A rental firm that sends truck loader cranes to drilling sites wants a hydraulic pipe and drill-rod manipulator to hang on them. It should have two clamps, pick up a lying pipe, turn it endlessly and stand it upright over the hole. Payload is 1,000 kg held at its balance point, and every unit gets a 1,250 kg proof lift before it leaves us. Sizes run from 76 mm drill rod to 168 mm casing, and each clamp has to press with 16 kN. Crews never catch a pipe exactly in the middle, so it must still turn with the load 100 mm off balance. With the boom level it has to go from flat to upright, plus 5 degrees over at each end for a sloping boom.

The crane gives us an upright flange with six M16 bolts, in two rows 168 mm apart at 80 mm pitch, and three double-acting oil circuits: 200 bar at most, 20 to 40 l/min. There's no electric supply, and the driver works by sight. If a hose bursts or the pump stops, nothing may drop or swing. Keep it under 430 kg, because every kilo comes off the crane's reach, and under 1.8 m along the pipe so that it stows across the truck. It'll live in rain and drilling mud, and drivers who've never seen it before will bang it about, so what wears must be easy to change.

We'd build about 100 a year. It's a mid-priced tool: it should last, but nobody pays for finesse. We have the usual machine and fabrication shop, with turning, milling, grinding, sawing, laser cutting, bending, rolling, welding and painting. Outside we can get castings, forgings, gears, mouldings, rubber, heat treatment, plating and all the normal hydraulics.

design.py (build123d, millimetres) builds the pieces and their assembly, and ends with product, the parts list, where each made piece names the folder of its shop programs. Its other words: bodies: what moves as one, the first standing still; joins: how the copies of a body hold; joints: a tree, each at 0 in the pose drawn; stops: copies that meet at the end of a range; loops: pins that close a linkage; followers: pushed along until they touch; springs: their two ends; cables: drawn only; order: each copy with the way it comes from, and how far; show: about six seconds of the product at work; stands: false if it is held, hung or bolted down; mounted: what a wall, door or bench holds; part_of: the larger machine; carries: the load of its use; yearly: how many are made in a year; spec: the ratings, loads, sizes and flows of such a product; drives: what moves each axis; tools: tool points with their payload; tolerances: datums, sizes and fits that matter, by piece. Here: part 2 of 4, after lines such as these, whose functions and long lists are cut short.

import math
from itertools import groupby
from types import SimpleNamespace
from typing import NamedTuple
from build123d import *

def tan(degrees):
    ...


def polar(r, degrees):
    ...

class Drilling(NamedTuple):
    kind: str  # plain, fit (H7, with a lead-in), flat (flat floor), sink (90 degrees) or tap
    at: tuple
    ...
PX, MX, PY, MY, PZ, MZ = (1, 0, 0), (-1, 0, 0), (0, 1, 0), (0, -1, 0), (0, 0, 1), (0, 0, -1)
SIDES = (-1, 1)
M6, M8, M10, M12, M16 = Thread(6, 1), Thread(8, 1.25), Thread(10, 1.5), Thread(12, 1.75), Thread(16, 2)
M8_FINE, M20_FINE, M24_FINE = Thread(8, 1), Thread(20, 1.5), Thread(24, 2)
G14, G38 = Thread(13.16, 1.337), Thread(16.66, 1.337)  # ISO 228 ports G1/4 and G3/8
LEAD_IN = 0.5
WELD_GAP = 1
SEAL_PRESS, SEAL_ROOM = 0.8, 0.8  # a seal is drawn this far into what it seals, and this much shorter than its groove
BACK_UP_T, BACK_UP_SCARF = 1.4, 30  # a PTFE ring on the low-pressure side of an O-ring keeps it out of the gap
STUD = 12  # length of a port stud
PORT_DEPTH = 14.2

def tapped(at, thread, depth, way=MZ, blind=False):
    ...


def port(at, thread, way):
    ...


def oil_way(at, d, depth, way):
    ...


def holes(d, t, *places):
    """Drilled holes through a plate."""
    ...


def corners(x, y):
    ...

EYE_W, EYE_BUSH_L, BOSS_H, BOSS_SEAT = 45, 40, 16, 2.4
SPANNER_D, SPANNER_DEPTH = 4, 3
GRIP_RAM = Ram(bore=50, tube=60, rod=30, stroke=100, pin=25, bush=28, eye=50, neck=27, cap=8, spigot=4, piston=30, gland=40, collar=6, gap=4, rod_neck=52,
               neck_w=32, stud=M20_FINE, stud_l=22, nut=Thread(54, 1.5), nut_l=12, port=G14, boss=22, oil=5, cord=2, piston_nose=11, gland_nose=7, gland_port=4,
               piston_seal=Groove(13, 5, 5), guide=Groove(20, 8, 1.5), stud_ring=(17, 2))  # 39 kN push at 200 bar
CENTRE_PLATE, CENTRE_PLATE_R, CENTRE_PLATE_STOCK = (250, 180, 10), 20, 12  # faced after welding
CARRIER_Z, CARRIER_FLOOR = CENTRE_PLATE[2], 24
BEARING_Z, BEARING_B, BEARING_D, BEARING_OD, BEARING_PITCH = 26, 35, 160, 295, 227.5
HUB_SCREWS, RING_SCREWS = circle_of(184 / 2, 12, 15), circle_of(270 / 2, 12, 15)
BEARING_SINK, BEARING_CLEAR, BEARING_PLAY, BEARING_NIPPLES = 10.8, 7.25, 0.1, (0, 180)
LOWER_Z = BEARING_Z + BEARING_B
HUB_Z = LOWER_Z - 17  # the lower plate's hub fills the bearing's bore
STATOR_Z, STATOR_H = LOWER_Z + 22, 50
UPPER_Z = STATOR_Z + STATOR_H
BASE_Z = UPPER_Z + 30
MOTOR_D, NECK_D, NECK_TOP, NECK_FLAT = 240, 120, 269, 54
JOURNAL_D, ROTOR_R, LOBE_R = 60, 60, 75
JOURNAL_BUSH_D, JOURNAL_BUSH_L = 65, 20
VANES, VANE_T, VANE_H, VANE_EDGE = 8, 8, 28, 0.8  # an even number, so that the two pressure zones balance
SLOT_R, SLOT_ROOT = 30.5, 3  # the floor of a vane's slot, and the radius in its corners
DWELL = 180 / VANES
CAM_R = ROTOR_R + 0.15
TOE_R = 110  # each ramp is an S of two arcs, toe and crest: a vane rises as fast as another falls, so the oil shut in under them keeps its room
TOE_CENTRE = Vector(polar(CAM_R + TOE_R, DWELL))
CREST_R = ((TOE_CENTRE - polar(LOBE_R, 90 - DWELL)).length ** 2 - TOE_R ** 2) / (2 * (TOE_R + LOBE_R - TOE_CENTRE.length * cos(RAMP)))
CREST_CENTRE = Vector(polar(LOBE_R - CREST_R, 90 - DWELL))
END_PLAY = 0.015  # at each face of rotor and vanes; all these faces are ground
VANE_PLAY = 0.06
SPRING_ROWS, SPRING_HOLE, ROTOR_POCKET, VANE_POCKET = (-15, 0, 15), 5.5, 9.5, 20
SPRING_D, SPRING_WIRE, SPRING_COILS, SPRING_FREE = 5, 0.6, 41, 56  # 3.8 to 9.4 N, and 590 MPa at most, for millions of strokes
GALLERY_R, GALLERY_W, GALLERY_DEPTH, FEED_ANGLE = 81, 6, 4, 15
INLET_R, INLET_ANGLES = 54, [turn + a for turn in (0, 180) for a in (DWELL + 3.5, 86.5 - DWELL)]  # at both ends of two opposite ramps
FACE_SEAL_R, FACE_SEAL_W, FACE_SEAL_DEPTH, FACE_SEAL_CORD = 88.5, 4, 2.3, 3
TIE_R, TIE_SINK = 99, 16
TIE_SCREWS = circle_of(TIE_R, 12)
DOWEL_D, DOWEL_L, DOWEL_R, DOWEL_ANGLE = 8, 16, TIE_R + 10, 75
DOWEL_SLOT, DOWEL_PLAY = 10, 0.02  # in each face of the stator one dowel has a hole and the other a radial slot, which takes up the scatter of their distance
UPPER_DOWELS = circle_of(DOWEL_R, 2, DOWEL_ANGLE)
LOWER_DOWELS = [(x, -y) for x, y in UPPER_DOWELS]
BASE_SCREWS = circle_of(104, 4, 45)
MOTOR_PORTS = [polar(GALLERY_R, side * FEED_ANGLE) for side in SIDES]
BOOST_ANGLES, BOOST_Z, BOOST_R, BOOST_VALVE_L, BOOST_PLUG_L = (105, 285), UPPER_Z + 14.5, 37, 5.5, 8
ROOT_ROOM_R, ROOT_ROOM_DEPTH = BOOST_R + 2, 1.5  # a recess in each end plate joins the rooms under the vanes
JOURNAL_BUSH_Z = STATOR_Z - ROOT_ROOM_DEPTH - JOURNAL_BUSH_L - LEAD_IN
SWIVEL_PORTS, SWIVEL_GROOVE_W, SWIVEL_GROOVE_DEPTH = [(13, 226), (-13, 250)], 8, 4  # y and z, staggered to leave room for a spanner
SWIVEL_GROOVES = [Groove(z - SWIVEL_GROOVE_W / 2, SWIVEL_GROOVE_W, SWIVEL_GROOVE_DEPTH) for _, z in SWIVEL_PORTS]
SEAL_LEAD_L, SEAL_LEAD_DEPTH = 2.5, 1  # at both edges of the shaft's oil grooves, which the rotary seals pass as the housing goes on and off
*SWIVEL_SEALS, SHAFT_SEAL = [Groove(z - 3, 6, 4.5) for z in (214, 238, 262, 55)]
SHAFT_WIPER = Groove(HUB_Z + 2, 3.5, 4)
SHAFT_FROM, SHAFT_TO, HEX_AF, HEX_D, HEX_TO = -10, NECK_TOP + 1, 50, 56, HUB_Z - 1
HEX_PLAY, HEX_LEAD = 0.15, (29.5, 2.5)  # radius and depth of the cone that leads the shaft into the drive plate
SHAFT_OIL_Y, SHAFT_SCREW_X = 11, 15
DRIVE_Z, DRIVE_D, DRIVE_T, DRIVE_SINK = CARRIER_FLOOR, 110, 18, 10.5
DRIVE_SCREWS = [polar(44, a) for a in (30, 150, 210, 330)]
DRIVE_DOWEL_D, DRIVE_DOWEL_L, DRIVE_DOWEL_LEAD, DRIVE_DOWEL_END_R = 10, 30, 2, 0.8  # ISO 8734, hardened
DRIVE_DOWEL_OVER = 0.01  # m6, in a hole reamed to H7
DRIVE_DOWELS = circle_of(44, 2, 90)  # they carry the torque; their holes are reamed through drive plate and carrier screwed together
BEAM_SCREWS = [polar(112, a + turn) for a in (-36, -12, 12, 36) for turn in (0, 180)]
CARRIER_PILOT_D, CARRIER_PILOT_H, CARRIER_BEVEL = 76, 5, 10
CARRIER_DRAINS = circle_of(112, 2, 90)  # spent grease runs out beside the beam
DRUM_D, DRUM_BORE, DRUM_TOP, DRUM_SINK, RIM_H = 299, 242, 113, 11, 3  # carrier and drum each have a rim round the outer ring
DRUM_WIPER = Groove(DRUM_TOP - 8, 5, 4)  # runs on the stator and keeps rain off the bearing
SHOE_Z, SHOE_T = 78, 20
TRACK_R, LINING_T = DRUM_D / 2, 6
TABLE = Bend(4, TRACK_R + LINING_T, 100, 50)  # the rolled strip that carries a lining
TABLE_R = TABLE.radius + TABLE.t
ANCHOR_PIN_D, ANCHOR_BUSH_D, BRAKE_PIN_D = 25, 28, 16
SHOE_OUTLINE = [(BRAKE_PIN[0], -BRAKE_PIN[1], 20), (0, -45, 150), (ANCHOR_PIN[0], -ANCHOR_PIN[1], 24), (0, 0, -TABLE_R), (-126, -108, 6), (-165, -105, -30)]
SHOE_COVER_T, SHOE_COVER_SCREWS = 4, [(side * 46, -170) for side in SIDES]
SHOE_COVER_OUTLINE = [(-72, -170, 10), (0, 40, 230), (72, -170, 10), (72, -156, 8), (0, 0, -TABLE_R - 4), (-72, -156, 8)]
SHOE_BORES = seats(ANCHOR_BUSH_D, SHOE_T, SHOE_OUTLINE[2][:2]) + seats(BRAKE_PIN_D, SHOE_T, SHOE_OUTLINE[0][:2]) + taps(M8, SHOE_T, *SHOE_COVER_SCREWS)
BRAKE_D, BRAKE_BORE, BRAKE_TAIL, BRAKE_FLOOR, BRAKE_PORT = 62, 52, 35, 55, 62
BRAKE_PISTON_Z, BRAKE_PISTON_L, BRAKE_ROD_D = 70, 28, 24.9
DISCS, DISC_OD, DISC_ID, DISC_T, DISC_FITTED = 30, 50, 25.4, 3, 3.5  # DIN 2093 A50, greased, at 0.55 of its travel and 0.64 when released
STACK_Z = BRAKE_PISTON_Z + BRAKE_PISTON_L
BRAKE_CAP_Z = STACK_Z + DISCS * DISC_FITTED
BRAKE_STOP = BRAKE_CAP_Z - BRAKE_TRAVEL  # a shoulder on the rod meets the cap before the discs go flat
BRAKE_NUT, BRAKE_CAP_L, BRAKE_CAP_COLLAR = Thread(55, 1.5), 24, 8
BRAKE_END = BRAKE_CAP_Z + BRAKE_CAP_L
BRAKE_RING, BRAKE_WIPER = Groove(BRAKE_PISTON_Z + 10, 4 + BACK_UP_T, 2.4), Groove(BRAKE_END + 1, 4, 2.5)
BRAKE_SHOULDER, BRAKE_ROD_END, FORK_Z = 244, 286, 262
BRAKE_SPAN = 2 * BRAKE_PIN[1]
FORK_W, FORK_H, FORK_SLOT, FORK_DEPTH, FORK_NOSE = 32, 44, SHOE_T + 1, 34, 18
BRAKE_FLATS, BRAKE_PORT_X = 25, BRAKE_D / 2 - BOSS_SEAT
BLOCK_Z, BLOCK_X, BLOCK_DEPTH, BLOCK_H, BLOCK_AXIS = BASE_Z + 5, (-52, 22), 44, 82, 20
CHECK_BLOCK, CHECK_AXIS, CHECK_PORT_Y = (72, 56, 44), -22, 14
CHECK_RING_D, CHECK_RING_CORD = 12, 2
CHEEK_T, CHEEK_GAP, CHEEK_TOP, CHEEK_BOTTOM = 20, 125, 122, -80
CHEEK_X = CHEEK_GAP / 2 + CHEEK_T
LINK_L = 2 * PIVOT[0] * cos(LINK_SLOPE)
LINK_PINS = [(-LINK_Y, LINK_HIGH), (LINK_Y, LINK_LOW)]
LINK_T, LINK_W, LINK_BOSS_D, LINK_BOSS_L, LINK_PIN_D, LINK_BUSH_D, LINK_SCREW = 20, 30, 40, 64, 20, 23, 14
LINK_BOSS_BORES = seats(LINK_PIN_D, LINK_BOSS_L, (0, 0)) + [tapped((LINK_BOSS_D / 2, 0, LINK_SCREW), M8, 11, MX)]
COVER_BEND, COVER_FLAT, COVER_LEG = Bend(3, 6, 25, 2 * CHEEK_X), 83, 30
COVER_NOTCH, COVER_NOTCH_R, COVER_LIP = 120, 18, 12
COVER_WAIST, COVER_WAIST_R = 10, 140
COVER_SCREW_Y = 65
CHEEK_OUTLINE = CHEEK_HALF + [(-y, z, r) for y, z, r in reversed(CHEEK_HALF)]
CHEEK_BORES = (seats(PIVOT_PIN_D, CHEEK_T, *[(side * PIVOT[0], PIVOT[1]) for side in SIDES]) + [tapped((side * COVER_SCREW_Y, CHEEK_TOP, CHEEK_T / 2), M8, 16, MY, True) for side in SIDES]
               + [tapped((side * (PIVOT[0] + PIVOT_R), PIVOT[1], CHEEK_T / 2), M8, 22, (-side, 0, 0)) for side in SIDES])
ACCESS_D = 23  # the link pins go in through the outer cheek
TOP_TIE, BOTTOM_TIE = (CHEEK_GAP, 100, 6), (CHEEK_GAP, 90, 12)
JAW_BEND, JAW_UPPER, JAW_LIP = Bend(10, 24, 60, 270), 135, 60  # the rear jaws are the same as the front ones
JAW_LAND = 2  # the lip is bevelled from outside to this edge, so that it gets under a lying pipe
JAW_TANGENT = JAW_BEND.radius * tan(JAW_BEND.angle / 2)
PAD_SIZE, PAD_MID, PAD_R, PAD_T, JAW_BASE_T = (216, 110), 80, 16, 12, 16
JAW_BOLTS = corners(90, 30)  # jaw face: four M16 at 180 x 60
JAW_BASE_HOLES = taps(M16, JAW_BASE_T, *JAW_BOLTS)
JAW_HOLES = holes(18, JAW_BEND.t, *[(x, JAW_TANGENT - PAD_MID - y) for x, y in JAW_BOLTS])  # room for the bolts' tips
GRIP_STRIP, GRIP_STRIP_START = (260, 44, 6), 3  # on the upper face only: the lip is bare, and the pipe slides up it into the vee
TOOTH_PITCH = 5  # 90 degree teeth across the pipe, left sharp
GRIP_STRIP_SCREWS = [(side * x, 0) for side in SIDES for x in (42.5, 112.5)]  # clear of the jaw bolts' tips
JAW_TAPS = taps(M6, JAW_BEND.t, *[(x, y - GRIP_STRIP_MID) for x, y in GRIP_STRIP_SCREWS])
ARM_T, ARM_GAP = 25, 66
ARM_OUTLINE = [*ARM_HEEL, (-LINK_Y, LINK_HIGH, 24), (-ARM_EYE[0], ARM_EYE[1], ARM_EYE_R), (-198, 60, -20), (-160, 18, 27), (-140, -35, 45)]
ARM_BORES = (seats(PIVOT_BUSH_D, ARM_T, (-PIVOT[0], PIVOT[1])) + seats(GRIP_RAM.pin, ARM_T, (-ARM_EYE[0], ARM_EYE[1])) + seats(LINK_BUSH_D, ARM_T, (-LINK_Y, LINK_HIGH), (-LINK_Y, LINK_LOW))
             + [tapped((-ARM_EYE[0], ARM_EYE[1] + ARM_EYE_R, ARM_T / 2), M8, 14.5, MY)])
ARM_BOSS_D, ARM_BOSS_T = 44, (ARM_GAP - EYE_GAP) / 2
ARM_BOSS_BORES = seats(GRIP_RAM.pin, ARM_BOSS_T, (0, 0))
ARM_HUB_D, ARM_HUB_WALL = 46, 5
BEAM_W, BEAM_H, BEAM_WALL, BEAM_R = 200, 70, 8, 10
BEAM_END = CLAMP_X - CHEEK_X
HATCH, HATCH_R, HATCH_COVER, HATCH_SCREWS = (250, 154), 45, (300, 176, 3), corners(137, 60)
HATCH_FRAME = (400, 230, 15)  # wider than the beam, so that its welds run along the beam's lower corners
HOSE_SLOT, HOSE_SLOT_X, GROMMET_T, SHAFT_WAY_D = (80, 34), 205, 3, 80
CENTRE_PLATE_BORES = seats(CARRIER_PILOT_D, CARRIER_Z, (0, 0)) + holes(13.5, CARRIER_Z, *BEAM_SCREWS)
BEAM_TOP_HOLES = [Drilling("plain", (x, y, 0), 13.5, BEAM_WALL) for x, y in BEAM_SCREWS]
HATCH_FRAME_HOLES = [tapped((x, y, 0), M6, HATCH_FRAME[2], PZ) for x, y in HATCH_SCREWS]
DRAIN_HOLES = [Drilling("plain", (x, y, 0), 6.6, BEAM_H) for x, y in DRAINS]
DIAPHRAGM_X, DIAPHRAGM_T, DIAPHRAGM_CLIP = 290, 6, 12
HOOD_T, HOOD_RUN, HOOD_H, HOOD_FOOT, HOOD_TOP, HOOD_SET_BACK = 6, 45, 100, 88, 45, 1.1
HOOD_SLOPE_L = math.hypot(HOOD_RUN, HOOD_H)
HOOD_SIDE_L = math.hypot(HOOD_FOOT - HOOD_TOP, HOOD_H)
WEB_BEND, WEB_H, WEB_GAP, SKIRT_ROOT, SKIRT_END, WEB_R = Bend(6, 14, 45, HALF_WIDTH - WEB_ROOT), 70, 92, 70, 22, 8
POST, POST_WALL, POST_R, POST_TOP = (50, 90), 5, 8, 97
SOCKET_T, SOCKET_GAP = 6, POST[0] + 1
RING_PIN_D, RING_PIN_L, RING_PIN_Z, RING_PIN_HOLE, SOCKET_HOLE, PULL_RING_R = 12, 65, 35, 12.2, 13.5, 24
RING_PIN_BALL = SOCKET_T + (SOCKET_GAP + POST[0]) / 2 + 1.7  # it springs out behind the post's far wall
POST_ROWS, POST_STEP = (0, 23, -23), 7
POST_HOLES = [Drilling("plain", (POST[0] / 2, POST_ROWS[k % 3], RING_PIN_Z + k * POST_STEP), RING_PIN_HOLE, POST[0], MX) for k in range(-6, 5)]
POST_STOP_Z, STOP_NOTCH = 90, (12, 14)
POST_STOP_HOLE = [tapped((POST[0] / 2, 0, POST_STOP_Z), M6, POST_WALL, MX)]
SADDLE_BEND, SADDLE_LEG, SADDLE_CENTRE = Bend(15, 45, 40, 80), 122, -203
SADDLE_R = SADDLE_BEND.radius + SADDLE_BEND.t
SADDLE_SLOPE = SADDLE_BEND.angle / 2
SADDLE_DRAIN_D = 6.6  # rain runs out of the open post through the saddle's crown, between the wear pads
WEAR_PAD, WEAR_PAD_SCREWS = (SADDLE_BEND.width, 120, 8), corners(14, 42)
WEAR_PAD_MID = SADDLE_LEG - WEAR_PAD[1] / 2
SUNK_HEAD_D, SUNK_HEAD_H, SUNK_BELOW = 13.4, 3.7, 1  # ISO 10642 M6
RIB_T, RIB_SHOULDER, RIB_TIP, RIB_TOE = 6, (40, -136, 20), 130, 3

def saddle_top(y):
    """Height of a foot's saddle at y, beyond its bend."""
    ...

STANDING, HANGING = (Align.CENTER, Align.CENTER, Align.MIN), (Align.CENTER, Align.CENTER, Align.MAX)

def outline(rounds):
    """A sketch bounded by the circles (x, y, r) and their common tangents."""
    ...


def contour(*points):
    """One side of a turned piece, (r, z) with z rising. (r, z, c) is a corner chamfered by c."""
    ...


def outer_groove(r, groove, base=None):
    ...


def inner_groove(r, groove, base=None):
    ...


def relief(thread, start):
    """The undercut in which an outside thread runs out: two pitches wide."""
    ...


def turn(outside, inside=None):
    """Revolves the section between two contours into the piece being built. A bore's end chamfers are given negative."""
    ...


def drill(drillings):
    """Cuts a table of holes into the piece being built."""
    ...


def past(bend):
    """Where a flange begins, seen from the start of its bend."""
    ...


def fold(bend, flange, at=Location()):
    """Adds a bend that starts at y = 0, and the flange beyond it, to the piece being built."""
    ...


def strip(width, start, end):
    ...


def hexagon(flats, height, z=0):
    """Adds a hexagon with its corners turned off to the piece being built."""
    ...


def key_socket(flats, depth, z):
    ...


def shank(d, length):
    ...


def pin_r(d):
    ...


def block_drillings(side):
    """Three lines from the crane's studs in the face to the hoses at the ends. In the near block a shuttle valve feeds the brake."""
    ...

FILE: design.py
def make_valve_block(side):
    with BuildPart() as block:
        with Locations((sum(BLOCK_X) / 2, side * BLOCK_DEPTH / 2)):
            Box(BLOCK_X[1] - BLOCK_X[0], BLOCK_DEPTH, BLOCK_H, align=STANDING)
        drill(block_drillings(side))
    return block.part


def make_near_block():
    return make_valve_block(-1)


def make_far_block():
    return make_valve_block(1)


CHECK_OUTLETS = corners(CHECK_BLOCK[0] / 2, CHECK_PORT_Y)
CHECK_BLOCK_DRILLINGS = [
    *[Drilling("plain", (side * SHAFT_SCREW_X, 0, 0), 9, CHECK_BLOCK[2]) for side in SIDES],
    *[Drilling("flat", (0, side * SHAFT_OIL_Y, 0), CHECK_RING_D + 2 * CHECK_RING_CORD, 0.75 * CHECK_RING_CORD, MZ, True) for side in SIDES],
    *[oil_way((0, side * SHAFT_OIL_Y, 0), 7, 2 - CHECK_AXIS, MZ) for side in SIDES],
    *[port((x, y, CHECK_AXIS), G14, (-math.copysign(1, x), 0, 0)) for x, y in CHECK_OUTLETS],
    *[oil_way((x, y, CHECK_AXIS), 8, abs(x) + 1, (-math.copysign(1, x), 0, 0)) for x, y in CHECK_OUTLETS],
]


def make_check_block():
    with BuildPart() as block:
        Box(*CHECK_BLOCK, align=HANGING)
        drill(CHECK_BLOCK_DRILLINGS)
    return block.part


# ================================================================ rotator: every piece but the vanes and springs at its height above the beam

UPPER_HOUSING = (contour((MOTOR_D / 2, UPPER_Z, 1), (MOTOR_D / 2, BASE_Z, 1), (NECK_D / 2, BASE_Z), (NECK_D / 2, NECK_TOP, 3)),
                 contour((ROOT_ROOM_R, UPPER_Z), (ROOT_ROOM_R, UPPER_Z + ROOT_ROOM_DEPTH), (JOURNAL_D / 2, UPPER_Z + ROOT_ROOM_DEPTH, 1),
                         *[point for groove in SWIVEL_SEALS for point in inner_groove(JOURNAL_D / 2, groove)], (JOURNAL_D / 2, NECK_TOP, -1)))
NECK_FLAT_FROM = SWIVEL_PORTS[0][1] - 16
UPPER_HOUSING_HOLES = [
    *[Drilling("flat", (x, y, BASE_Z), 20, TIE_SINK, MZ, True) for x, y in TIE_SCREWS],
    *[Drilling("plain", (x, y, UPPER_Z), 13.5, BASE_Z - UPPER_Z, PZ) for x, y in TIE_SCREWS],
    *[tapped((x, y, UPPER_Z), M16, BASE_Z - UPPER_Z, PZ) for x, y in BASE_SCREWS],
    *[port((x, y, BASE_Z), G38, MZ) for x, y in MOTOR_PORTS],
    *[Drilling("plain", (x, y, UPPER_Z), GALLERY_W, BASE_Z - UPPER_Z - PORT_DEPTH, PZ) for x, y in MOTOR_PORTS],
    *[tapped((*polar(GALLERY_R, a), UPPER_Z), M8_FINE, BOOST_VALVE_L + 2.5, PZ, True) for a in BOOST_ANGLES],
    *[oil_way((*polar(r, a), UPPER_Z), d, BOOST_Z - UPPER_Z, PZ) for r, d in ((GALLERY_R, 5), (BOOST_R, 4)) for a in BOOST_ANGLES],
    *[tapped((*polar(MOTOR_D / 2, a), BOOST_Z), M8_FINE, BOOST_PLUG_L + 2.5, (*polar(-1, a), 0), True) for a in BOOST_ANGLES],
    *[oil_way((*polar(MOTOR_D / 2, a), BOOST_Z), M8_FINE.core, MOTOR_D / 2 - BOOST_R - 0.5, (*polar(-1, a), 0)) for a in BOOST_ANGLES],
    *[Drilling("fit", (x, y, UPPER_Z), DOWEL_D, DOWEL_L / 2 + 1, PZ, True) for x, y in UPPER_DOWELS],
    *[port((NECK_FLAT, y, z), G38, MX) for y, z in SWIVEL_PORTS],
    *[Drilling("plain", (NECK_FLAT, y, z), 7, NECK_FLAT - JOURNAL_D / 2 + 6, MX) for y, z in SWIVEL_PORTS],
]


def make_upper_housing():
    with BuildPart() as housing:
        turn(*UPPER_HOUSING)
        with Locations((NECK_FLAT, 0, NECK_FLAT_FROM)):
            Box(NECK_D, NECK_D, NECK_D, align=(Align.MIN, Align.CENTER, Align.MIN), mode=Mode.SUBTRACT)
        drill(UPPER_HOUSING_HOLES)
    return housing.part


def ramp_knee(inside=0):
    """Where a ramp's two arcs meet, or that far inside the cam from there."""
    return TOE_CENTRE + (TOE_R + inside) * (CREST_CENTRE - TOE_CENTRE).normalized()


def cam_sketch():
    """The stator's bore: two dwells and two lobes, joined by ramps of two arcs."""
    # It is finish-milled and then induction hardened to 56 HRC, since the shop's grinder follows no cam
    knee = ramp_knee()
    with BuildSketch(mode=Mode.PRIVATE) as cam:
        with BuildLine():
            RadiusArc(polar(CAM_R, -DWELL), polar(CAM_R, DWELL), -CAM_R)
            ramp = [RadiusArc(polar(CAM_R, DWELL), knee, TOE_R), RadiusArc(knee, polar(LOBE_R, 90 - DWELL), -CREST_R)]
            RadiusArc(polar(LOBE_R, 90 - DWELL), polar(LOBE_R, 90 + DWELL), -LOBE_R)
            mirror(ramp, Plane.YZ)
            RadiusArc(polar(CAM_R, 180 - DWELL), polar(CAM_R, 180 + DWELL), -CAM_R)
            mirror(mirror(ramp, Plane.XZ), Plane.YZ)
            RadiusArc(polar(LOBE_R, 270 - DWELL), polar(LOBE_R, 270 + DWELL), -LOBE_R)
        make_face()
    return cam.sketch


STATOR = contour((MOTOR_D / 2, STATOR_Z, 1), (MOTOR_D / 2, UPPER_Z, 1))
STATOR_FACES = (Plane.XY.offset(UPPER_Z), Plane((0, 0, STATOR_Z), PX, MZ))
STATOR_HOLES = [
    *[Drilling("plain", (x, y, UPPER_Z), 13, STATOR_H) for x, y in TIE_SCREWS],
    Drilling("plain", (*MOTOR_PORTS[0], UPPER_Z), GALLERY_W, STATOR_H),  # takes the second line down to the lower gallery
    Drilling("plain", (*polar(GALLERY_R, BOOST_ANGLES[1]), UPPER_Z), GALLERY_W, STATOR_H),  # and up again to its check valve
    Drilling("fit", (*UPPER_DOWELS[0], UPPER_Z), DOWEL_D, DOWEL_L / 2, MZ, True),
    Drilling("fit", (*LOWER_DOWELS[0], STATOR_Z), DOWEL_D, DOWEL_L / 2, PZ, True),
]


def dowel_slot():
    """The slot for the second dowel, seen on either face of the stator."""
    with BuildSketch(mode=Mode.PRIVATE) as slot:
        with PolarLocations(DOWEL_R, 1, DOWEL_ANGLE + 180):
            SlotOverall(DOWEL_SLOT, DOWEL_D + DOWEL_PLAY)
    return slot.sketch


def face_seal_groove(z):
    """Cuts the groove for an O-ring into the top face of the piece being built."""
    with BuildSketch(Plane.XY.offset(z), mode=Mode.PRIVATE) as groove:
        Circle(FACE_SEAL_R + FACE_SEAL_W / 2)
        Circle(FACE_SEAL_R - FACE_SEAL_W / 2, mode=Mode.SUBTRACT)
    extrude(groove.sketch, -FACE_SEAL_DEPTH, mode=Mode.SUBTRACT)


def make_stator_ring():
    with BuildPart() as stator:
        turn(STATOR)
        extrude(Pos(0, 0, STATOR_Z) * cam_sketch(), STATOR_H, mode=Mode.SUBTRACT)
        with BuildSketch(*STATOR_FACES):
            SlotArc(Edge.make_circle(GALLERY_R, start_angle=FEED_ANGLE, end_angle=INLET_ANGLES[-1]), GALLERY_W)  # one line's gallery in each face
            with Locations(*[Rot(0, 0, angle) * Pos((GALLERY_R + INLET_R) / 2, 0) for angle in INLET_ANGLES]):
                SlotCenterToCenter(GALLERY_R - INLET_R, GALLERY_W)
        extrude(amount=-GALLERY_DEPTH, mode=Mode.SUBTRACT)
        for face in STATOR_FACES:
            extrude(face * dowel_slot(), -DOWEL_L / 2, mode=Mode.SUBTRACT)
            chamfer(stator.edges(Select.LAST).group_by(Axis(face.origin, face.z_dir))[-1], LEAD_IN)
        face_seal_groove(UPPER_Z)
        drill(STATOR_HOLES)
    return stator.part


HUB_R, HUB_BORE_R = (BEARING_D - BEARING_PLAY) / 2, JOURNAL_D / 2 + 0.1
INNER_SEAT_R, OUTER_SEAT_R = (BEARING_PITCH / 2 + side * BEARING_CLEAR for side in SIDES)
LOWER_PLATE = (contour((HUB_R, HUB_Z, 1), (HUB_R, LOWER_Z), (INNER_SEAT_R, LOWER_Z), (INNER_SEAT_R, LOWER_Z + 1), (MOTOR_D / 2, LOWER_Z + 1, 1), (MOTOR_D / 2, STATOR_Z, 1)),
               contour((HUB_BORE_R, HUB_Z, -LEAD_IN), *inner_groove(HUB_BORE_R, SHAFT_WIPER, JOURNAL_D / 2), *inner_groove(HUB_BORE_R, SHAFT_SEAL, JOURNAL_D / 2), (HUB_BORE_R, JOURNAL_BUSH_Z, LEAD_IN),
                       (JOURNAL_BUSH_D / 2, JOURNAL_BUSH_Z), (JOURNAL_BUSH_D / 2, STATOR_Z - ROOT_ROOM_DEPTH, LEAD_IN), (ROOT_ROOM_R, STATOR_Z - ROOT_ROOM_DEPTH), (ROOT_ROOM_R, STATOR_Z)))
LOWER_PLATE_HOLES = [
    *[tapped((x, y, STATOR_Z), M12, STATOR_Z - LOWER_Z) for x, y in TIE_SCREWS],
    *[tapped((x, y, LOWER_Z), M10, 13.2, PZ, True) for x, y in HUB_SCREWS],
    *[Drilling("fit", (x, y, STATOR_Z), DOWEL_D, DOWEL_L / 2 + 1, MZ, True) for x, y in LOWER_DOWELS],
]


def make_lower_plate():
    with BuildPart() as plate:
        turn(*LOWER_PLATE)
        face_seal_groove(STATOR_Z)
        drill(LOWER_PLATE_HOLES)
    return plate.part


JOURNAL_R = pin_r(JOURNAL_D)
ROTOR_MID = STATOR_Z + STATOR_H / 2


def oil_groove(groove):
    """A groove round the journal, with a lead-in for the seals on either side."""
    return (JOURNAL_R, groove.start - SEAL_LEAD_L), *outer_groove(JOURNAL_R - SEAL_LEAD_DEPTH, groove, JOURNAL_D / 2), (JOURNAL_R, groove.start + groove.width + SEAL_LEAD_L)


ROTOR_SHAFT = contour((HEX_D / 2, SHAFT_FROM, 1), (HEX_D / 2, HEX_TO), (JOURNAL_R, HEX_TO, 1), (JOURNAL_R, STATOR_Z + END_PLAY), (ROTOR_R, STATOR_Z + END_PLAY), (ROTOR_R, UPPER_Z - END_PLAY), (JOURNAL_R, UPPER_Z - END_PLAY),
                      *[point for groove in SWIVEL_GROOVES for point in oil_groove(groove)], (JOURNAL_R, SHAFT_TO, 2))
SHAFT_OIL_MEET = 130  # the grip passages are drilled from both ends
SHAFT_HOLES = [
    *[oil_way((0, side * SHAFT_OIL_Y, SHAFT_FROM), G14.core, SHAFT_OIL_MEET - SHAFT_FROM, PZ) for side in SIDES],
    *[tapped((side * SHAFT_SCREW_X, 0, SHAFT_FROM), M8, 19, PZ, True) for side in SIDES],
    *[port((0, side * SHAFT_OIL_Y, SHAFT_TO), G14, MZ) for side in SIDES],
    *[oil_way((0, side * SHAFT_OIL_Y, SHAFT_TO), G14.core, SHAFT_TO - SHAFT_OIL_MEET + 1, MZ) for side in SIDES],
    *[oil_way((0, side * JOURNAL_R, z), 6, JOURNAL_R - SHAFT_OIL_Y, (0, -side, 0)) for side, (_, z) in zip(SIDES, SWIVEL_PORTS)],
]
VANE_ANGLES = [k * 360 / VANES for k in range(VANES)]


def spring_pockets(angle):
    return [Drilling("flat", (*polar(SLOT_R + SLOT_ROOT, angle), ROTOR_MID + z), SPRING_HOLE, ROTOR_POCKET + SLOT_ROOT, (*polar(-1, angle), 0), True) for z in SPRING_ROWS]


def make_rotor_shaft():
    with BuildPart() as shaft:
        turn(ROTOR_SHAFT)
        with BuildSketch(Plane.XY.offset(SHAFT_FROM)):
            Circle(JOURNAL_D)
            RegularPolygon((HEX_AF - HEX_PLAY) / 2, 6, major_radius=False, mode=Mode.SUBTRACT)
        extrude(amount=HEX_TO - SHAFT_FROM, mode=Mode.SUBTRACT)
        with BuildSketch(Plane.XY.offset(STATOR_Z)):
            with PolarLocations(SLOT_R, VANES):
                RectangleRounded(ROTOR_R, VANE_T, SLOT_ROOT, align=(Align.MIN, Align.CENTER))
        extrude(amount=STATOR_H, mode=Mode.SUBTRACT)
        drill(SHAFT_HOLES + [pocket for angle in VANE_ANGLES for pocket in spring_pockets(angle)])
    return shaft.part


VANE_L, VANE_R = STATOR_H - 2 * END_PLAY, (VANE_T - VANE_PLAY) / 2
VANE_POCKETS = [Drilling("flat", (0, 0, z), SPRING_HOLE, VANE_POCKET, PX, True) for z in SPRING_ROWS]


def make_vane():
    with BuildPart() as vane:
        extrude(outline([(0, VANE_R, 0), (0, -VANE_R, 0), (VANE_H - VANE_R, 0, VANE_R)]), VANE_L / 2, both=True)
        chamfer(vane.edges().filter_by(Axis.Z).group_by(Axis.X)[0], VANE_EDGE)  # leads it into its slot, and clears the slot's round root
        drill(VANE_POCKETS)
    return vane.part


def vane_root(angle):
    """Radius of a vane's inner edge when its tip lies on the cam at that angle."""
    angle = min(max(abs((angle + 90) % 180 - 90), DWELL), 90 - DWELL)
    toe, knee, crest = (point.rotate(Axis.Z, -angle) for point in (TOE_CENTRE, ramp_knee(VANE_R), CREST_CENTRE))
    if knee.Y > 0:
        tip = toe.X - math.sqrt((TOE_R + VANE_R) ** 2 - toe.Y ** 2)
    else:
        tip = crest.X + math.sqrt((CREST_R - VANE_R) ** 2 - crest.Y ** 2)
    return tip + VANE_R - VANE_H


def spring_length(angle):
    return vane_root(angle) + VANE_POCKET - SLOT_R + ROTOR_POCKET


def make_vane_spring(angle):
    with BuildPart() as spring:
        Cylinder(SPRING_D / 2, spring_length(angle), align=STANDING)
        Cylinder(SPRING_D / 2 - SPRING_WIRE, spring_length(angle), align=STANDING, mode=Mode.SUBTRACT)
    return spring.part


DRIVE_BORE_R = HEX_AF / 2 - 0.25  # before broaching
DRIVE_PLATE = (contour((DRIVE_D / 2, DRIVE_Z, 1), (DRIVE_D / 2, DRIVE_Z + DRIVE_T, 1)),
               contour((DRIVE_BORE_R, DRIVE_Z), (DRIVE_BORE_R, DRIVE_Z + DRIVE_T - HEX_LEAD[1]), (HEX_LEAD[0], DRIVE_Z + DRIVE_T)))
DRIVE_PLATE_HOLES = [
    *[Drilling("flat", (x, y, DRIVE_Z + DRIVE_T), 18, DRIVE_SINK, MZ, True) for x, y in DRIVE_SCREWS],
    *[Drilling("plain", (x, y, DRIVE_Z + DRIVE_T), 11, DRIVE_T) for x, y in DRIVE_SCREWS],
    *[Drilling("fit", (x, y, DRIVE_Z + DRIVE_T), DRIVE_DOWEL_D, DRIVE_T) for x, y in DRIVE_DOWELS],
]


def make_drive_plate():
    with BuildPart() as plate:
        turn(*DRIVE_PLATE)
        with BuildSketch(Plane.XY.offset(DRIVE_Z)):
            RegularPolygon(HEX_AF / 2, 6, major_radius=False)
        extrude(amount=DRIVE_T, mode=Mode.SUBTRACT)
        drill(DRIVE_PLATE_HOLES)
    return plate.part


CARRIER_PILOT_R, RIM_R = (CARRIER_PILOT_D - BEARING_PLAY) / 2, (BEARING_OD + BEARING_PLAY) / 2
CARRIER = (contour((CARRIER_PILOT_R, CARRIER_Z - CARRIER_PILOT_H, 1), (CARRIER_PILOT_R, CARRIER_Z), (DRUM_D / 2, CARRIER_Z, CARRIER_BEVEL), (DRUM_D / 2, BEARING_Z + RIM_H, 0.5)),
           contour((JOURNAL_D / 2, CARRIER_Z - CARRIER_PILOT_H, -LEAD_IN), (JOURNAL_D / 2, CARRIER_FLOOR, LEAD_IN), (OUTER_SEAT_R, CARRIER_FLOOR), (OUTER_SEAT_R, BEARING_Z), (RIM_R, BEARING_Z), (RIM_R, BEARING_Z + RIM_H, -LEAD_IN)))
CARRIER_HOLES = [
    *[tapped((x, y, BEARING_Z), M10, BEARING_Z - CARRIER_Z) for x, y in RING_SCREWS],
    *[tapped((x, y, CARRIER_FLOOR), thread, CARRIER_FLOOR - CARRIER_Z) for thread, places in ((M12, BEAM_SCREWS), (M10, DRIVE_SCREWS)) for x, y in places],
    *[Drilling(kind, (x, y, CARRIER_FLOOR), d, CARRIER_FLOOR - CARRIER_Z) for kind, d, places in (("plain", 9, CARRIER_DRAINS), ("fit", DRIVE_DOWEL_D, DRIVE_DOWELS)) for x, y in places],
]


def make_carrier():
    with BuildPart() as carrier:
        turn(*CARRIER)
        drill(CARRIER_HOLES)
    return carrier.part


DRUM = (contour((TRACK_R, LOWER_Z - RIM_H, 0.5), (TRACK_R, DRUM_TOP, 1)),
        contour((RIM_R, LOWER_Z - RIM_H, -LEAD_IN), (RIM_R, LOWER_Z), (DRUM_BORE / 2, LOWER_Z, 1), *inner_groove(DRUM_BORE / 2, DRUM_WIPER, MOTOR_D / 2), (DRUM_BORE / 2, DRUM_TOP, -1)))
DRUM_HOLES = [
    *[Drilling("flat", (x, y, DRUM_TOP), 17.5, DRUM_SINK, MZ, True) for x, y in RING_SCREWS],
    *[Drilling("plain", (x, y, DRUM_TOP), 11, DRUM_TOP - LOWER_Z) for x, y in RING_SCREWS],
]


def make_drum():
    with BuildPart() as drum:
        turn(*DRUM)
        drill(DRUM_HOLES)
    return drum.part


# ================================================================ brake

def make_brake_shoe():
    with BuildPart() as shoe:
        extrude(outline(SHOE_OUTLINE), SHOE_T)
        drill(SHOE_BORES)
    return shoe.part


def make_shoe_table():
    with BuildPart() as table:
        with BuildSketch(Plane.XZ):
            Rectangle(TABLE.width, TABLE.t, align=(Align.CENTER, Align.MIN))
        revolve(axis=Axis((0, 0, TABLE_R), PX), revolution_arc=TABLE.angle)
    return table.part


def make_shoe_cover():
    with BuildPart() as cover:
        extrude(outline(SHOE_COVER_OUTLINE), SHOE_COVER_T)
        drill(holes(9, SHOE_COVER_T, *SHOE_COVER_SCREWS))
    return cover.part


BRAKE_RECESS = BRAKE_END - BRAKE_CAP_L - 3
BRAKE_BARREL = (contour((BRAKE_D / 2, -BRAKE_TAIL, 8), (BRAKE_D / 2, BRAKE_END, 0.5)),
                contour((0, -BRAKE_TAIL), (0, BRAKE_FLOOR), (BRAKE_BORE / 2, BRAKE_FLOOR), (BRAKE_BORE / 2, BRAKE_RECESS - 1.5), (BRAKE_NUT.core / 2, BRAKE_RECESS), (BRAKE_NUT.d / 2, BRAKE_RECESS), (BRAKE_NUT.d / 2, BRAKE_END, -LEAD_IN)))
BRAKE_BARREL_HOLES = [Drilling("fit", (0, FORK_H / 2, 0), BRAKE_PIN_D, FORK_H, MY), Drilling("flat", (BRAKE_D / 2, 0, BRAKE_PORT), GRIP_RAM.boss + 1, BOSS_SEAT, MX, True),
                      Drilling("plain", (BRAKE_PORT_X, 0, BRAKE_PORT), GRIP_RAM.oil, (BRAKE_D - BRAKE_BORE) / 2, MX)]


def fork_slot():
    """The room for a shoe's end in a fork, seen from the side; the pin is at the origin and the fork opens toward -y."""
    r = FORK_SLOT / 2
    return outline([(-r, -2 * BRAKE_TAIL, 0), (r, -2 * BRAKE_TAIL, 0), (0, FORK_DEPTH - r, r)])


def make_brake_barrel():
    with BuildPart() as barrel:
        turn(*BRAKE_BARREL)
        with Locations(*[(0, side * (FORK_H + BRAKE_D) / 2, BRAKE_FLATS) for side in SIDES]):
            Box(BRAKE_D, BRAKE_D, BRAKE_D, align=HANGING, mode=Mode.SUBTRACT)
        extrude(Plane.YZ * fork_slot(), BRAKE_D, both=True, mode=Mode.SUBTRACT)
        drill(BRAKE_BARREL_HOLES)
    return barrel.part


BRAKE_PISTON = contour((BRAKE_BORE / 2 - 0.05, BRAKE_PISTON_Z, 1), *outer_groove(BRAKE_BORE / 2 - 0.05, BRAKE_RING, BRAKE_BORE / 2), (BRAKE_BORE / 2 - 0.05, STACK_Z, 0.5), (BRAKE_ROD_D / 2, STACK_Z),
                       (BRAKE_ROD_D / 2, BRAKE_STOP, 0.3), (M20_FINE.d / 2, BRAKE_STOP), (M20_FINE.d / 2, BRAKE_SHOULDER), *relief(M20_FINE, BRAKE_SHOULDER),
                       (M20_FINE.d / 2, BRAKE_SHOULDER + 2 * M20_FINE.pitch), (M20_FINE.d / 2, BRAKE_ROD_END, 1))


def make_brake_piston():
    with BuildPart() as piston:
        turn(BRAKE_PISTON)
    return piston.part


BRAKE_CAP_RUN, BRAKE_CAP_TOP = BRAKE_END - 2 * BRAKE_NUT.pitch, BRAKE_END + BRAKE_CAP_COLLAR
BRAKE_CAP = (contour((BRAKE_NUT.d / 2, BRAKE_CAP_Z, 1), (BRAKE_NUT.d / 2, BRAKE_CAP_RUN), *relief(BRAKE_NUT, BRAKE_CAP_RUN), (BRAKE_D / 2, BRAKE_END), (BRAKE_D / 2, BRAKE_CAP_TOP, 1)),
             contour((M20_FINE.d / 2 + 0.1, BRAKE_CAP_Z, -0.3), *inner_groove(M20_FINE.d / 2 + 0.1, BRAKE_WIPER, M20_FINE.d / 2), (M20_FINE.d / 2 + 0.1, BRAKE_CAP_TOP, -LEAD_IN)))
BRAKE_CAP_HOLES = [Drilling("flat", (side * 22, 0, BRAKE_CAP_TOP), SPANNER_D, SPANNER_DEPTH, MZ, True) for side in SIDES]


def make_brake_cap():
    with BuildPart() as cap:
        turn(*BRAKE_CAP)
        drill(BRAKE_CAP_HOLES)
    return cap.part


FORK_BACK = BRAKE_SPAN - FORK_Z
FORK_HOLES = [Drilling("fit", (0, FORK_H / 2, 0), BRAKE_PIN_D, FORK_H, MY), tapped((0, 0, FORK_BACK), M20_FINE, FORK_BACK - FORK_DEPTH + FORK_SLOT / 2)]


def make_brake_fork():
    with BuildPart() as fork:
        with Locations((0, 0, FORK_BACK)):
            Box(FORK_W, FORK_H, FORK_BACK + FORK_NOSE, align=HANGING)
        extrude(Plane.YZ * fork_slot(), FORK_W, both=True, mode=Mode.SUBTRACT)
        drill(FORK_HOLES)
    return fork.part


# ================================================================ beam and feet

def box_section(width, height, wall, r):
    with BuildSketch(mode=Mode.PRIVATE) as section:
        RectangleRounded(width, height, r)
        RectangleRounded(width - 2 * wall, height - 2 * wall, r - wall, mode=Mode.SUBTRACT)
    return section.sketch

def make_beam():
    with BuildPart() as beam:
        extrude(Pos(0, 0, -BEAM_H / 2) * (Plane.YZ * box_section(BEAM_W, BEAM_H, BEAM_WALL, BEAM_R)), BEAM_END, both=True)
        Cylinder(SHAFT_WAY_D / 2, BEAM_WALL, align=HANGING, mode=Mode.SUBTRACT)
        with BuildSketch(Plane.XY.offset(-BEAM_H)):
            RectangleRounded(*HATCH, HATCH_R)
        extrude(amount=BEAM_WALL, mode=Mode.SUBTRACT)
        with BuildSketch(Plane.XZ.offset(-BEAM_W / 2)):
            with Locations(*[(side * HOSE_SLOT_X, -BEAM_H / 2) for side in SIDES]):
                SlotOverall(*HOSE_SLOT)
        extrude(amount=BEAM_WALL, mode=Mode.SUBTRACT)
        drill(BEAM_TOP_HOLES + DRAIN_HOLES)
    return beam.part


def make_centre_plate(t=CARRIER_Z):
    with BuildPart() as plate:
        with BuildSketch():
            RectangleRounded(*CENTRE_PLATE[:2], CENTRE_PLATE_R)
        extrude(amount=t)
        drill(CENTRE_PLATE_BORES)
    return plate.part


def make_hatch_frame():
    with BuildPart() as frame:
        with BuildSketch():
            RectangleRounded(*HATCH_FRAME[:2], 20)
            RectangleRounded(HATCH[0] + 2 * WELD_GAP, HATCH[1] + 2 * WELD_GAP, HATCH_R + WELD_GAP, mode=Mode.SUBTRACT)
        extrude(amount=HATCH_FRAME[2])
        drill(HATCH_FRAME_HOLES)
    return frame.part


def make_hatch_cover():
    with BuildPart() as cover:
        with BuildSketch():
            RectangleRounded(*HATCH_COVER[:2], 12)
        extrude(amount=HATCH_COVER[2])
        drill(holes(6.6, HATCH_COVER[2], *HATCH_SCREWS))
    return cover.part


def make_diaphragm():
    with BuildPart() as diaphragm:
        with BuildSketch() as section:
            Rectangle(BEAM_W - 2 * BEAM_WALL - WELD_GAP, BEAM_H - 2 * BEAM_WALL - WELD_GAP)
            chamfer(section.vertices(), DIAPHRAGM_CLIP)  # the corners drain the box
        extrude(amount=DIAPHRAGM_T)
    return diaphragm.part


def make_hood_slope():
    with BuildPart() as slope:
        with BuildSketch():
            Polygon((-HOOD_FOOT - HOOD_T, 0), (HOOD_FOOT + HOOD_T, 0), (HOOD_TOP + HOOD_T, HOOD_SLOPE_L), (-HOOD_TOP - HOOD_T, HOOD_SLOPE_L), align=None)
        extrude(amount=HOOD_T)
    return slope.part


def make_hood_side():
    with BuildPart() as side:
        with BuildSketch():
            Polygon((0, 0), (HOOD_RUN - HOOD_SET_BACK, 0), (0, HOOD_SIDE_L * (1 - HOOD_SET_BACK / HOOD_RUN)), align=None)
        extrude(amount=HOOD_T)
    return side.part


def web_legs(hand):
    """The upright and the skirt, which is widest at the clamp: x = hand * width / 2."""
    half = WEB_BEND.width / 2
    root, tip = (SKIRT_ROOT, 0), (SKIRT_END - WEB_R, WEB_R)
    (right, right_r), (left, left_r) = (root, tip)[::hand]
    upright = [(-half, 0, 0), (left_r - half, left_r - WEB_H, left_r), (half - right_r, right_r - WEB_H, right_r), (half, 0, 0)]
    return outline(upright), outline([(-half, 0, 0), (half, 0, 0), (half - right_r, right, right_r), (left_r - half, left, left_r)])


def make_web(hand):
    upright, skirt = web_legs(hand)
    with BuildPart() as web:
        extrude(upright, WEB_BEND.t)
        fold(WEB_BEND, skirt)
    return web.part


def make_right_hand_web():
    return make_web(1)


def make_left_hand_web():
    return make_web(-1)


SOCKET_HOLES = holes(SOCKET_HOLE, SOCKET_T, *[(y, RING_PIN_Z) for y in POST_ROWS])


def make_socket_plate():
    with BuildPart() as plate:
        with BuildSketch():
            add(strip(WEB_GAP, 0, WEB_H))
            with Locations((0, WEB_H)):
                RectangleRounded(STOP_NOTCH[0], 2 * STOP_NOTCH[1], 3, mode=Mode.SUBTRACT)
        extrude(amount=SOCKET_T)
        drill(SOCKET_HOLES)
    return plate.part


POST_FOOT = saddle_top(POST[1] / 2)


def saddle_back():
    """What lies under the saddle's back, seen along the beam."""
    return outline([(RIB_TIP, saddle_top(RIB_TIP), 0), (0, SADDLE_CENTRE, SADDLE_R), (-RIB_TIP, saddle_top(RIB_TIP), 0), (0, SADDLE_CENTRE - 2 * SADDLE_R, 0)])


def make_post():
    with BuildPart() as post:
        extrude(Pos(0, 0, POST_FOOT) * box_section(*POST, POST_WALL, POST_R), POST_TOP - POST_FOOT)
        extrude(Plane.YZ * saddle_back(), POST[0], both=True, mode=Mode.SUBTRACT)
        drill(POST_HOLES + POST_STOP_HOLE)
    return post.part


def saddle_legs():
    return strip(SADDLE_BEND.width, -SADDLE_LEG, 0), strip(SADDLE_BEND.width, 0, SADDLE_LEG)


SADDLE_SEATS = [Pos(0, -WEAR_PAD_MID, SADDLE_BEND.t), past(SADDLE_BEND) * Pos(0, WEAR_PAD_MID, SADDLE_BEND.t)]
SADDLE_HOLES = [tapped(tuple((seat * Pos(x, y)).position), M6, SADDLE_BEND.t, tuple(-Plane(seat).z_dir)) for seat in SADDLE_SEATS for x, y in WEAR_PAD_SCREWS]
SADDLE_CROWN = Plane(past(SADDLE_BEND._replace(angle=SADDLE_SLOPE)))
SADDLE_DRAIN = [Drilling("plain", tuple(SADDLE_CROWN.origin), SADDLE_DRAIN_D, SADDLE_BEND.t + 1, tuple(SADDLE_CROWN.z_dir))]


def make_saddle():
    base, leg = saddle_legs()
    with BuildPart() as saddle:
        extrude(base, SADDLE_BEND.t)
        fold(SADDLE_BEND, leg)
        drill(SADDLE_HOLES + SADDLE_DRAIN)
    return saddle.part


def make_rib():
    half = [(RIB_TIP, saddle_top(RIB_TIP), 0), (RIB_TIP, saddle_top(RIB_TIP) + RIB_TOE, 0), RIB_SHOULDER]
    with BuildPart() as rib:
        extrude(outline([(0, SADDLE_CENTRE, -SADDLE_R), *half, *[(-y, z, r) for y, z, r in reversed(half)]]), RIB_T)
    return rib.part


def sunk_holes(t, places):
    """Holes through a plate for sunk M6 screws."""
    return [hole for x, y in places for hole in (Drilling("plain", (x, y, t), 6.6, t), Drilling("sink", (x, y, t), SUNK_HEAD_D + 2 * SUNK_BELOW, SUNK_HEAD_H + SUNK_BELOW))]


WEAR_PAD_HOLES = sunk_holes(WEAR_PAD[2], WEAR_PAD_SCREWS)


def make_wear_pad():
    with BuildPart() as pad:
        Box(*WEAR_PAD, align=STANDING)
        drill(WEAR_PAD_HOLES)
    return pad.part


# ================================================================ clamps

def make_cheek(*openings):
    with BuildPart() as cheek:
        extrude(outline(CHEEK_OUTLINE), CHEEK_T)
        drill(CHEEK_BORES + holes(ACCESS_D, CHEEK_T, *openings))
    return cheek.part


def make_inner_cheek():
    return make_cheek()


def make_outer_cheek():
    return make_cheek(*LINK_PINS)


def make_tie(size):
    with BuildPart() as tie:
        Box(*size, align=STANDING)
    return tie.part


def make_top_tie():
    return make_tie(TOP_TIE)


def make_bottom_tie():
    return make_tie(BOTTOM_TIE)


COVER_SCREWS = corners(CHEEK_X - CHEEK_T / 2, COVER_SCREW_Y)
COVER_FOLDS = [Rot(0, 0, turn) * Pos(0, COVER_FLAT) for turn in (0, 180)]


def cover_legs():
    """The flat top, waisted between its screws, and an end with its two ears over the cheeks."""
    notch, ear = COVER_NOTCH / 2, (COVER_BEND.width - COVER_NOTCH) / 4
    half = [(COVER_BEND.width / 2, 0, 0), (notch + ear, COVER_LEG - ear, ear), (notch - COVER_NOTCH_R, COVER_LIP + COVER_NOTCH_R, -COVER_NOTCH_R)]
    waists = [Pos(side * (COVER_BEND.width / 2 - COVER_WAIST + COVER_WAIST_R), 0) * Circle(COVER_WAIST_R) for side in SIDES]
    return strip(COVER_BEND.width, -COVER_FLAT, COVER_FLAT) - waists, outline(half + [(-x, y, r) for x, y, r in reversed(half)])


def make_clamp_cover():
    top, end = cover_legs()
    with BuildPart() as cover:
        extrude(top, COVER_BEND.t)
        for at in COVER_FOLDS:
            fold(COVER_BEND, end, at)
        drill(holes(9, COVER_BEND.t, *COVER_SCREWS))
    return cover.part


def make_arm_plate():
    with BuildPart() as plate:
        extrude(outline(ARM_OUTLINE), ARM_T)
        drill(ARM_BORES)
    return plate.part


ARM_BOSS = contour((ARM_BOSS_D / 2, 0, 1), (ARM_BOSS_D / 2, ARM_BOSS_T, 1))


def make_arm_boss():
    with BuildPart() as boss:
        turn(ARM_BOSS)
        drill(ARM_BOSS_BORES)
    return boss.part


def make_arm_hub():
    with BuildPart() as hub:
        Cylinder(ARM_HUB_D / 2, ARM_GAP)
        Cylinder(ARM_HUB_D / 2 - ARM_HUB_WALL, ARM_GAP, mode=Mode.SUBTRACT)
    return hub.part


def make_pad_plate(t, drillings):
    with BuildPart() as plate:
        with BuildSketch():
            RectangleRounded(*PAD_SIZE, PAD_R)
        extrude(amount=t)
        drill(drillings)
    return plate.part


def make_arm_pad():
    return make_pad_plate(PAD_T, holes(17.5, PAD_T, *JAW_BOLTS))


def make_jaw_base():
    return make_pad_plate(JAW_BASE_T, JAW_BASE_HOLES)


def jaw_legs():
    return strip(JAW_BEND.width, JAW_TANGENT - JAW_UPPER, 0), strip(JAW_BEND.width, 0, JAW_LIP - JAW_TANGENT)


JAW_BEVEL = JAW_BEND.t - JAW_LAND
JAW_TIP = past(JAW_BEND) * Pos(0, JAW_LIP - JAW_TANGENT)  # the lip's outer corner before it is bevelled


def make_jaw_vee():
    upper, lip = jaw_legs()
    with BuildPart() as vee:
        extrude(upper, JAW_BEND.t)
        fold(JAW_BEND, lip)
        chamfer(vee.edges().filter_by(Axis.X).sort_by_distance(JAW_TIP.position)[0], JAW_BEVEL)
        drill(JAW_HOLES + JAW_TAPS)
    return vee.part


def make_grip_strip():
    length, width, t = GRIP_STRIP
    half = TOOTH_PITCH / 2
    teeth = [(k * half - length / 2, t - half * (1 - k % 2)) for k in range(2 * round(length / TOOTH_PITCH) + 1)]
    with BuildPart() as piece:
        with BuildSketch(Plane.XZ):
            Polygon((-length / 2, 0), (length / 2, 0), *reversed(teeth), align=None)
        extrude(amount=width / 2, both=True)
        drill(sunk_holes(t, GRIP_STRIP_SCREWS))
    return piece.part


def make_link_bar():
    with BuildPart() as bar:
        with BuildSketch():
            Rectangle(LINK_L, LINK_W)
            with Locations(*[(side * LINK_L / 2, 0) for side in SIDES]):
                Circle(LINK_BOSS_D / 2, mode=Mode.SUBTRACT)
        extrude(amount=LINK_T)
    return bar.part


LINK_BOSS = contour((LINK_BOSS_D / 2, 0, 1), (LINK_BOSS_D / 2, LINK_BOSS_L, 1))


def make_link_boss():
    with BuildPart() as boss:
        turn(LINK_BOSS)
        drill(LINK_BOSS_BORES)
    return boss.part


# ================================================================ bought parts

HEX_HEADS = {6: (10, 4), 8: (13, 5.3), 10: (16, 6.4), 16: (24, 10)}  # across flats, height
CAP_HEADS = {6: (10, 5), 8: (13, 6), 10: (16, 8), 12: (18, 10)}  # diameter, key
WASHER_T = 3


def make_hex_bolt(d, length):
    with BuildPart() as bolt:
        shank(d, length)
        hexagon(*HEX_HEADS[d])
    return bolt.part


def make_cap_screw(d, length):
    head, key = CAP_HEADS[d]
    with BuildPart() as screw:
        turn(contour((d / 2, -length, 0.6), (d / 2, 0), (head / 2, 0), (head / 2, d, 0.7)))
        key_socket(key, 0.55 * d, d)
    return screw.part


def make_sunk_screw(length):
    with BuildPart() as screw:
        turn(contour((M6.d / 2, -length, 0.6), (M6.d / 2, -SUNK_HEAD_H), (SUNK_HEAD_D / 2, 0)))
        key_socket(4, 2.6, 0)
    return screw.part


def make_set_screw(d, length):
    with BuildPart() as screw:
        shank(d, length)
        key_socket(d / 2, 4.7, 0)
    return screw.part


def make_nut(d, flats, height, insert=0):
    with BuildPart() as nut:
        hexagon(flats, height)
        if insert:
            turn(contour((0.47 * flats, height), (0.47 * flats, height + insert, 1.7)))
        Cylinder(d / 2, height + insert, align=STANDING, mode=Mode.SUBTRACT)
    return nut.part


def make_ring(d, outer, height, edge=0.2):
    """A washer, a bush or a seal of square section."""
    with BuildPart() as ring:
        turn(contour((outer / 2, 0, edge), (outer / 2, height, edge)), contour((d / 2, 0, -edge), (d / 2, height, -edge)))
    return ring.part


def make_flanged_bush(d, outer, length, collar, t):
    with BuildPart() as bush:
        turn(contour((outer / 2, t - length, 0.4), (outer / 2, 0), (collar / 2, 0), (collar / 2, t)), contour((d / 2, t - length, -0.3), (d / 2, t, -1)))
    return bush.part


def make_dowel(d, length):
    with BuildPart() as dowel:
        turn(contour((d / 2, 0, d / 10), (d / 2, length, d / 10)))
    return dowel.part


def make_drive_dowel():
    r = (DRIVE_DOWEL_D + DRIVE_DOWEL_OVER) / 2
    with BuildPart() as dowel:
        turn(contour((r - DRIVE_DOWEL_LEAD * tan(15), 0), (r, DRIVE_DOWEL_LEAD), (r, DRIVE_DOWEL_L)))
        fillet(dowel.faces().sort_by(Axis.Z)[-1].edges(), DRIVE_DOWEL_END_R)
    return dowel.part


def make_o_ring(bore, cord):
    with BuildPart() as ring:
        Torus((bore + cord) / 2, cord / 2)
    return ring.part


def make_back_up_ring(bore, groove):
    with BuildPart() as ring:
        add(make_ring(bore - 2 * groove.depth, bore, BACK_UP_T, 0.1))
        with Locations(Location((0, 0, BACK_UP_T / 2), (BACK_UP_SCARF, 0, 0))):
            Box(bore, 8 * BACK_UP_T, 0.1, align=(Align.MIN, Align.CENTER, Align.CENTER), mode=Mode.SUBTRACT)  # the scarf cut lets it open over the land
    return ring.part


def make_u_cup(d, outer, height):
    """The heel lies on z = 0 and the lips, drawn a little into rod and groove, open toward the pressure."""
    r, w = d / 2, (outer - d) / 2
    with BuildPart() as seal:
        with BuildSketch(Plane.XZ):
            Polygon((r + 0.2, 0), (r + w - 0.2, 0), (r + w - 0.2, 0.4 * height), (r + w + SEAL_PRESS, 0.8 * height), (r + 0.88 * w, height), (r + 0.7 * w, height), (r + w / 2, 0.55 * height),
                    (r + 0.3 * w, height), (r + 0.12 * w, height), (r - SEAL_PRESS, 0.8 * height), (r + 0.2, 0.4 * height), align=None)
        revolve(axis=Axis.Z)
    return seal.part


def make_outer_seal(bore, groove):
    return make_ring(bore - 2 * groove.depth, bore + 2 * SEAL_PRESS, groove.width - SEAL_ROOM, 1)


def make_inner_seal(rod, groove):
    return make_ring(rod - 2 * SEAL_PRESS, rod + 2 * groove.depth, groove.width - SEAL_ROOM, 1)


def make_guide_ring(ram):
    with BuildPart() as ring:
        add(make_ring(ram.bore - 2 * ram.guide.depth, ram.bore - 0.05, ram.guide.width - SEAL_ROOM))
        Box(ram.bore, 2, 2 * ram.guide.width, align=(Align.MIN, Align.CENTER, Align.CENTER), mode=Mode.SUBTRACT)
    return ring.part


def make_circlip(clip):
    inner, gap = clip.groove / 2, 0.14 * clip.d
    with BuildPart() as ring:
        with BuildSketch():
            with Locations((0, 0.2 * clip.back)):
                Circle(inner + 0.8 * clip.back)
            Rectangle(gap + 1.6 * clip.lug, inner + clip.lug, align=(Align.CENTER, Align.MAX))
            Circle(inner + clip.lug + 0.01, mode=Mode.INTERSECT)
            Circle(inner, mode=Mode.SUBTRACT)
            Rectangle(gap, clip.d, align=(Align.CENTER, Align.MAX), mode=Mode.SUBTRACT)
            with Locations(*[(side * (gap / 2 + 0.4 * clip.lug), -inner - 0.4 * clip.lug) for side in SIDES]):
                Circle(0.2 * clip.lug, mode=Mode.SUBTRACT)
        extrude(amount=clip.t)
    return ring.part


def raceway(offset):
    # The bearing's row of crossed rollers is drawn as one ridge
    r, middle, half = BEARING_PITCH / 2 + offset, BEARING_B / 2, 9.9
    return (r, 0), (r, middle - half), (r + half, middle), (r, middle + half), (r, BEARING_B)


def bearing_holes(places):
    return holes(11, BEARING_B, *places) + [Drilling("flat", (x, y, 0), 17.5, BEARING_SINK, PZ) for x, y in places]


BEARING_GREASE_WAYS = [hole for a in BEARING_NIPPLES for mouth, way in [((*polar(BEARING_OD / 2, a), BEARING_B / 2), (*polar(-1, a), 0))]
                       for hole in (tapped(mouth, M8_FINE, 8, way, True), Drilling("plain", mouth, 3, (BEARING_OD - BEARING_PITCH) / 2, way))]


def make_bearing_outer_ring():
    with BuildPart() as ring:
        turn(contour((BEARING_OD / 2, 0, 1.4), (BEARING_OD / 2, BEARING_B, 1.4)), raceway(0.1))
        drill(bearing_holes(RING_SCREWS) + BEARING_GREASE_WAYS)
    return ring.part


def make_bearing_inner_ring():
    with BuildPart() as ring:
        turn(raceway(-0.1), contour((BEARING_D / 2, 0, -1.4), (BEARING_D / 2, BEARING_B, -1.4)))
        drill(bearing_holes(HUB_SCREWS))
    return ring.part


def make_eye_bolt():
    with BuildPart() as bolt:
        turn(contour((M16.d / 2, -27, 1.2), (M16.d / 2, 0), (17.5, 0), (17.5, 5.4), (4, 12)))
        with Locations(Location((0, 0, 30.5), (90, 0, 0))):
            Torus(24.5, 7)
    return bolt.part


def make_grease_nipple():
    with BuildPart() as nipple:
        turn(contour((4, -5.5, 0.6), (4, 0), (3, 0), (3, 3), (2.45, 4.4), (2.45, 5.8), (3.25, 6.8), (3.25, 7.9), (1.6, 10.5)))
        hexagon(9, 3)
    return nipple.part


def make_screw_plug():
    with BuildPart() as plug:
        turn(contour((G14.d / 2, -STUD, 0.9), (G14.d / 2, 0), (9, 0), (9, 3, 0.5)))
        key_socket(6, 7, 3)
    return plug.part


def make_boost_valve():
    with BuildPart() as valve:
        shank(M8_FINE.d, BOOST_VALVE_L)
        key_socket(3, 1.5, 0)
    return valve.part


def make_detent_pin():
    with BuildPart() as pin:
        turn(contour((RING_PIN_D / 2, -RING_PIN_L, 1), (RING_PIN_D / 2, 0), (8.5, 0), (8.5, 3), (RING_PIN_D / 2, 3), (RING_PIN_D / 2, 14, 1)))
        with Locations((0, RING_PIN_D / 2 - 1.9, -RING_PIN_BALL)):
            Sphere(2.5)
        with Locations(Location((0, 0, 8 + PULL_RING_R), (90, 0, 0))):
            Torus(PULL_RING_R, 2.5)
    return pin.part


def make_disc_springs():
    rise = DISC_FITTED - DISC_T
    with BuildPart() as stack:
        with BuildSketch(Plane.XZ):
            for k in range(DISCS):
                inner, outer = (k * DISC_FITTED + lift for lift in (rise, 0)[::1 - 2 * (k % 2)])
                Polygon((DISC_ID / 2, inner), (DISC_ID / 2 + 1, inner), (DISC_OD / 2 - 1, outer), (DISC_OD / 2, outer), (DISC_OD / 2, outer + DISC_T), (DISC_OD / 2 - 1, outer + DISC_T),
                        (DISC_ID / 2 + 1, inner + DISC_T), (DISC_ID / 2, inner + DISC_T), align=None)
        revolve(axis=Axis.Z)
    return stack.part


def make_lining():
    with BuildPart() as lining:
        with BuildSketch(Plane.XZ.rotated((0, 0, -90 - TABLE.angle / 2))):
            with Locations((TRACK_R, SHOE_T / 2)):
                Rectangle(LINING_T, TABLE.width, align=(Align.MIN, Align.CENTER))
        revolve(axis=Axis.Z, revolution_arc=TABLE.angle)
    return lining.part
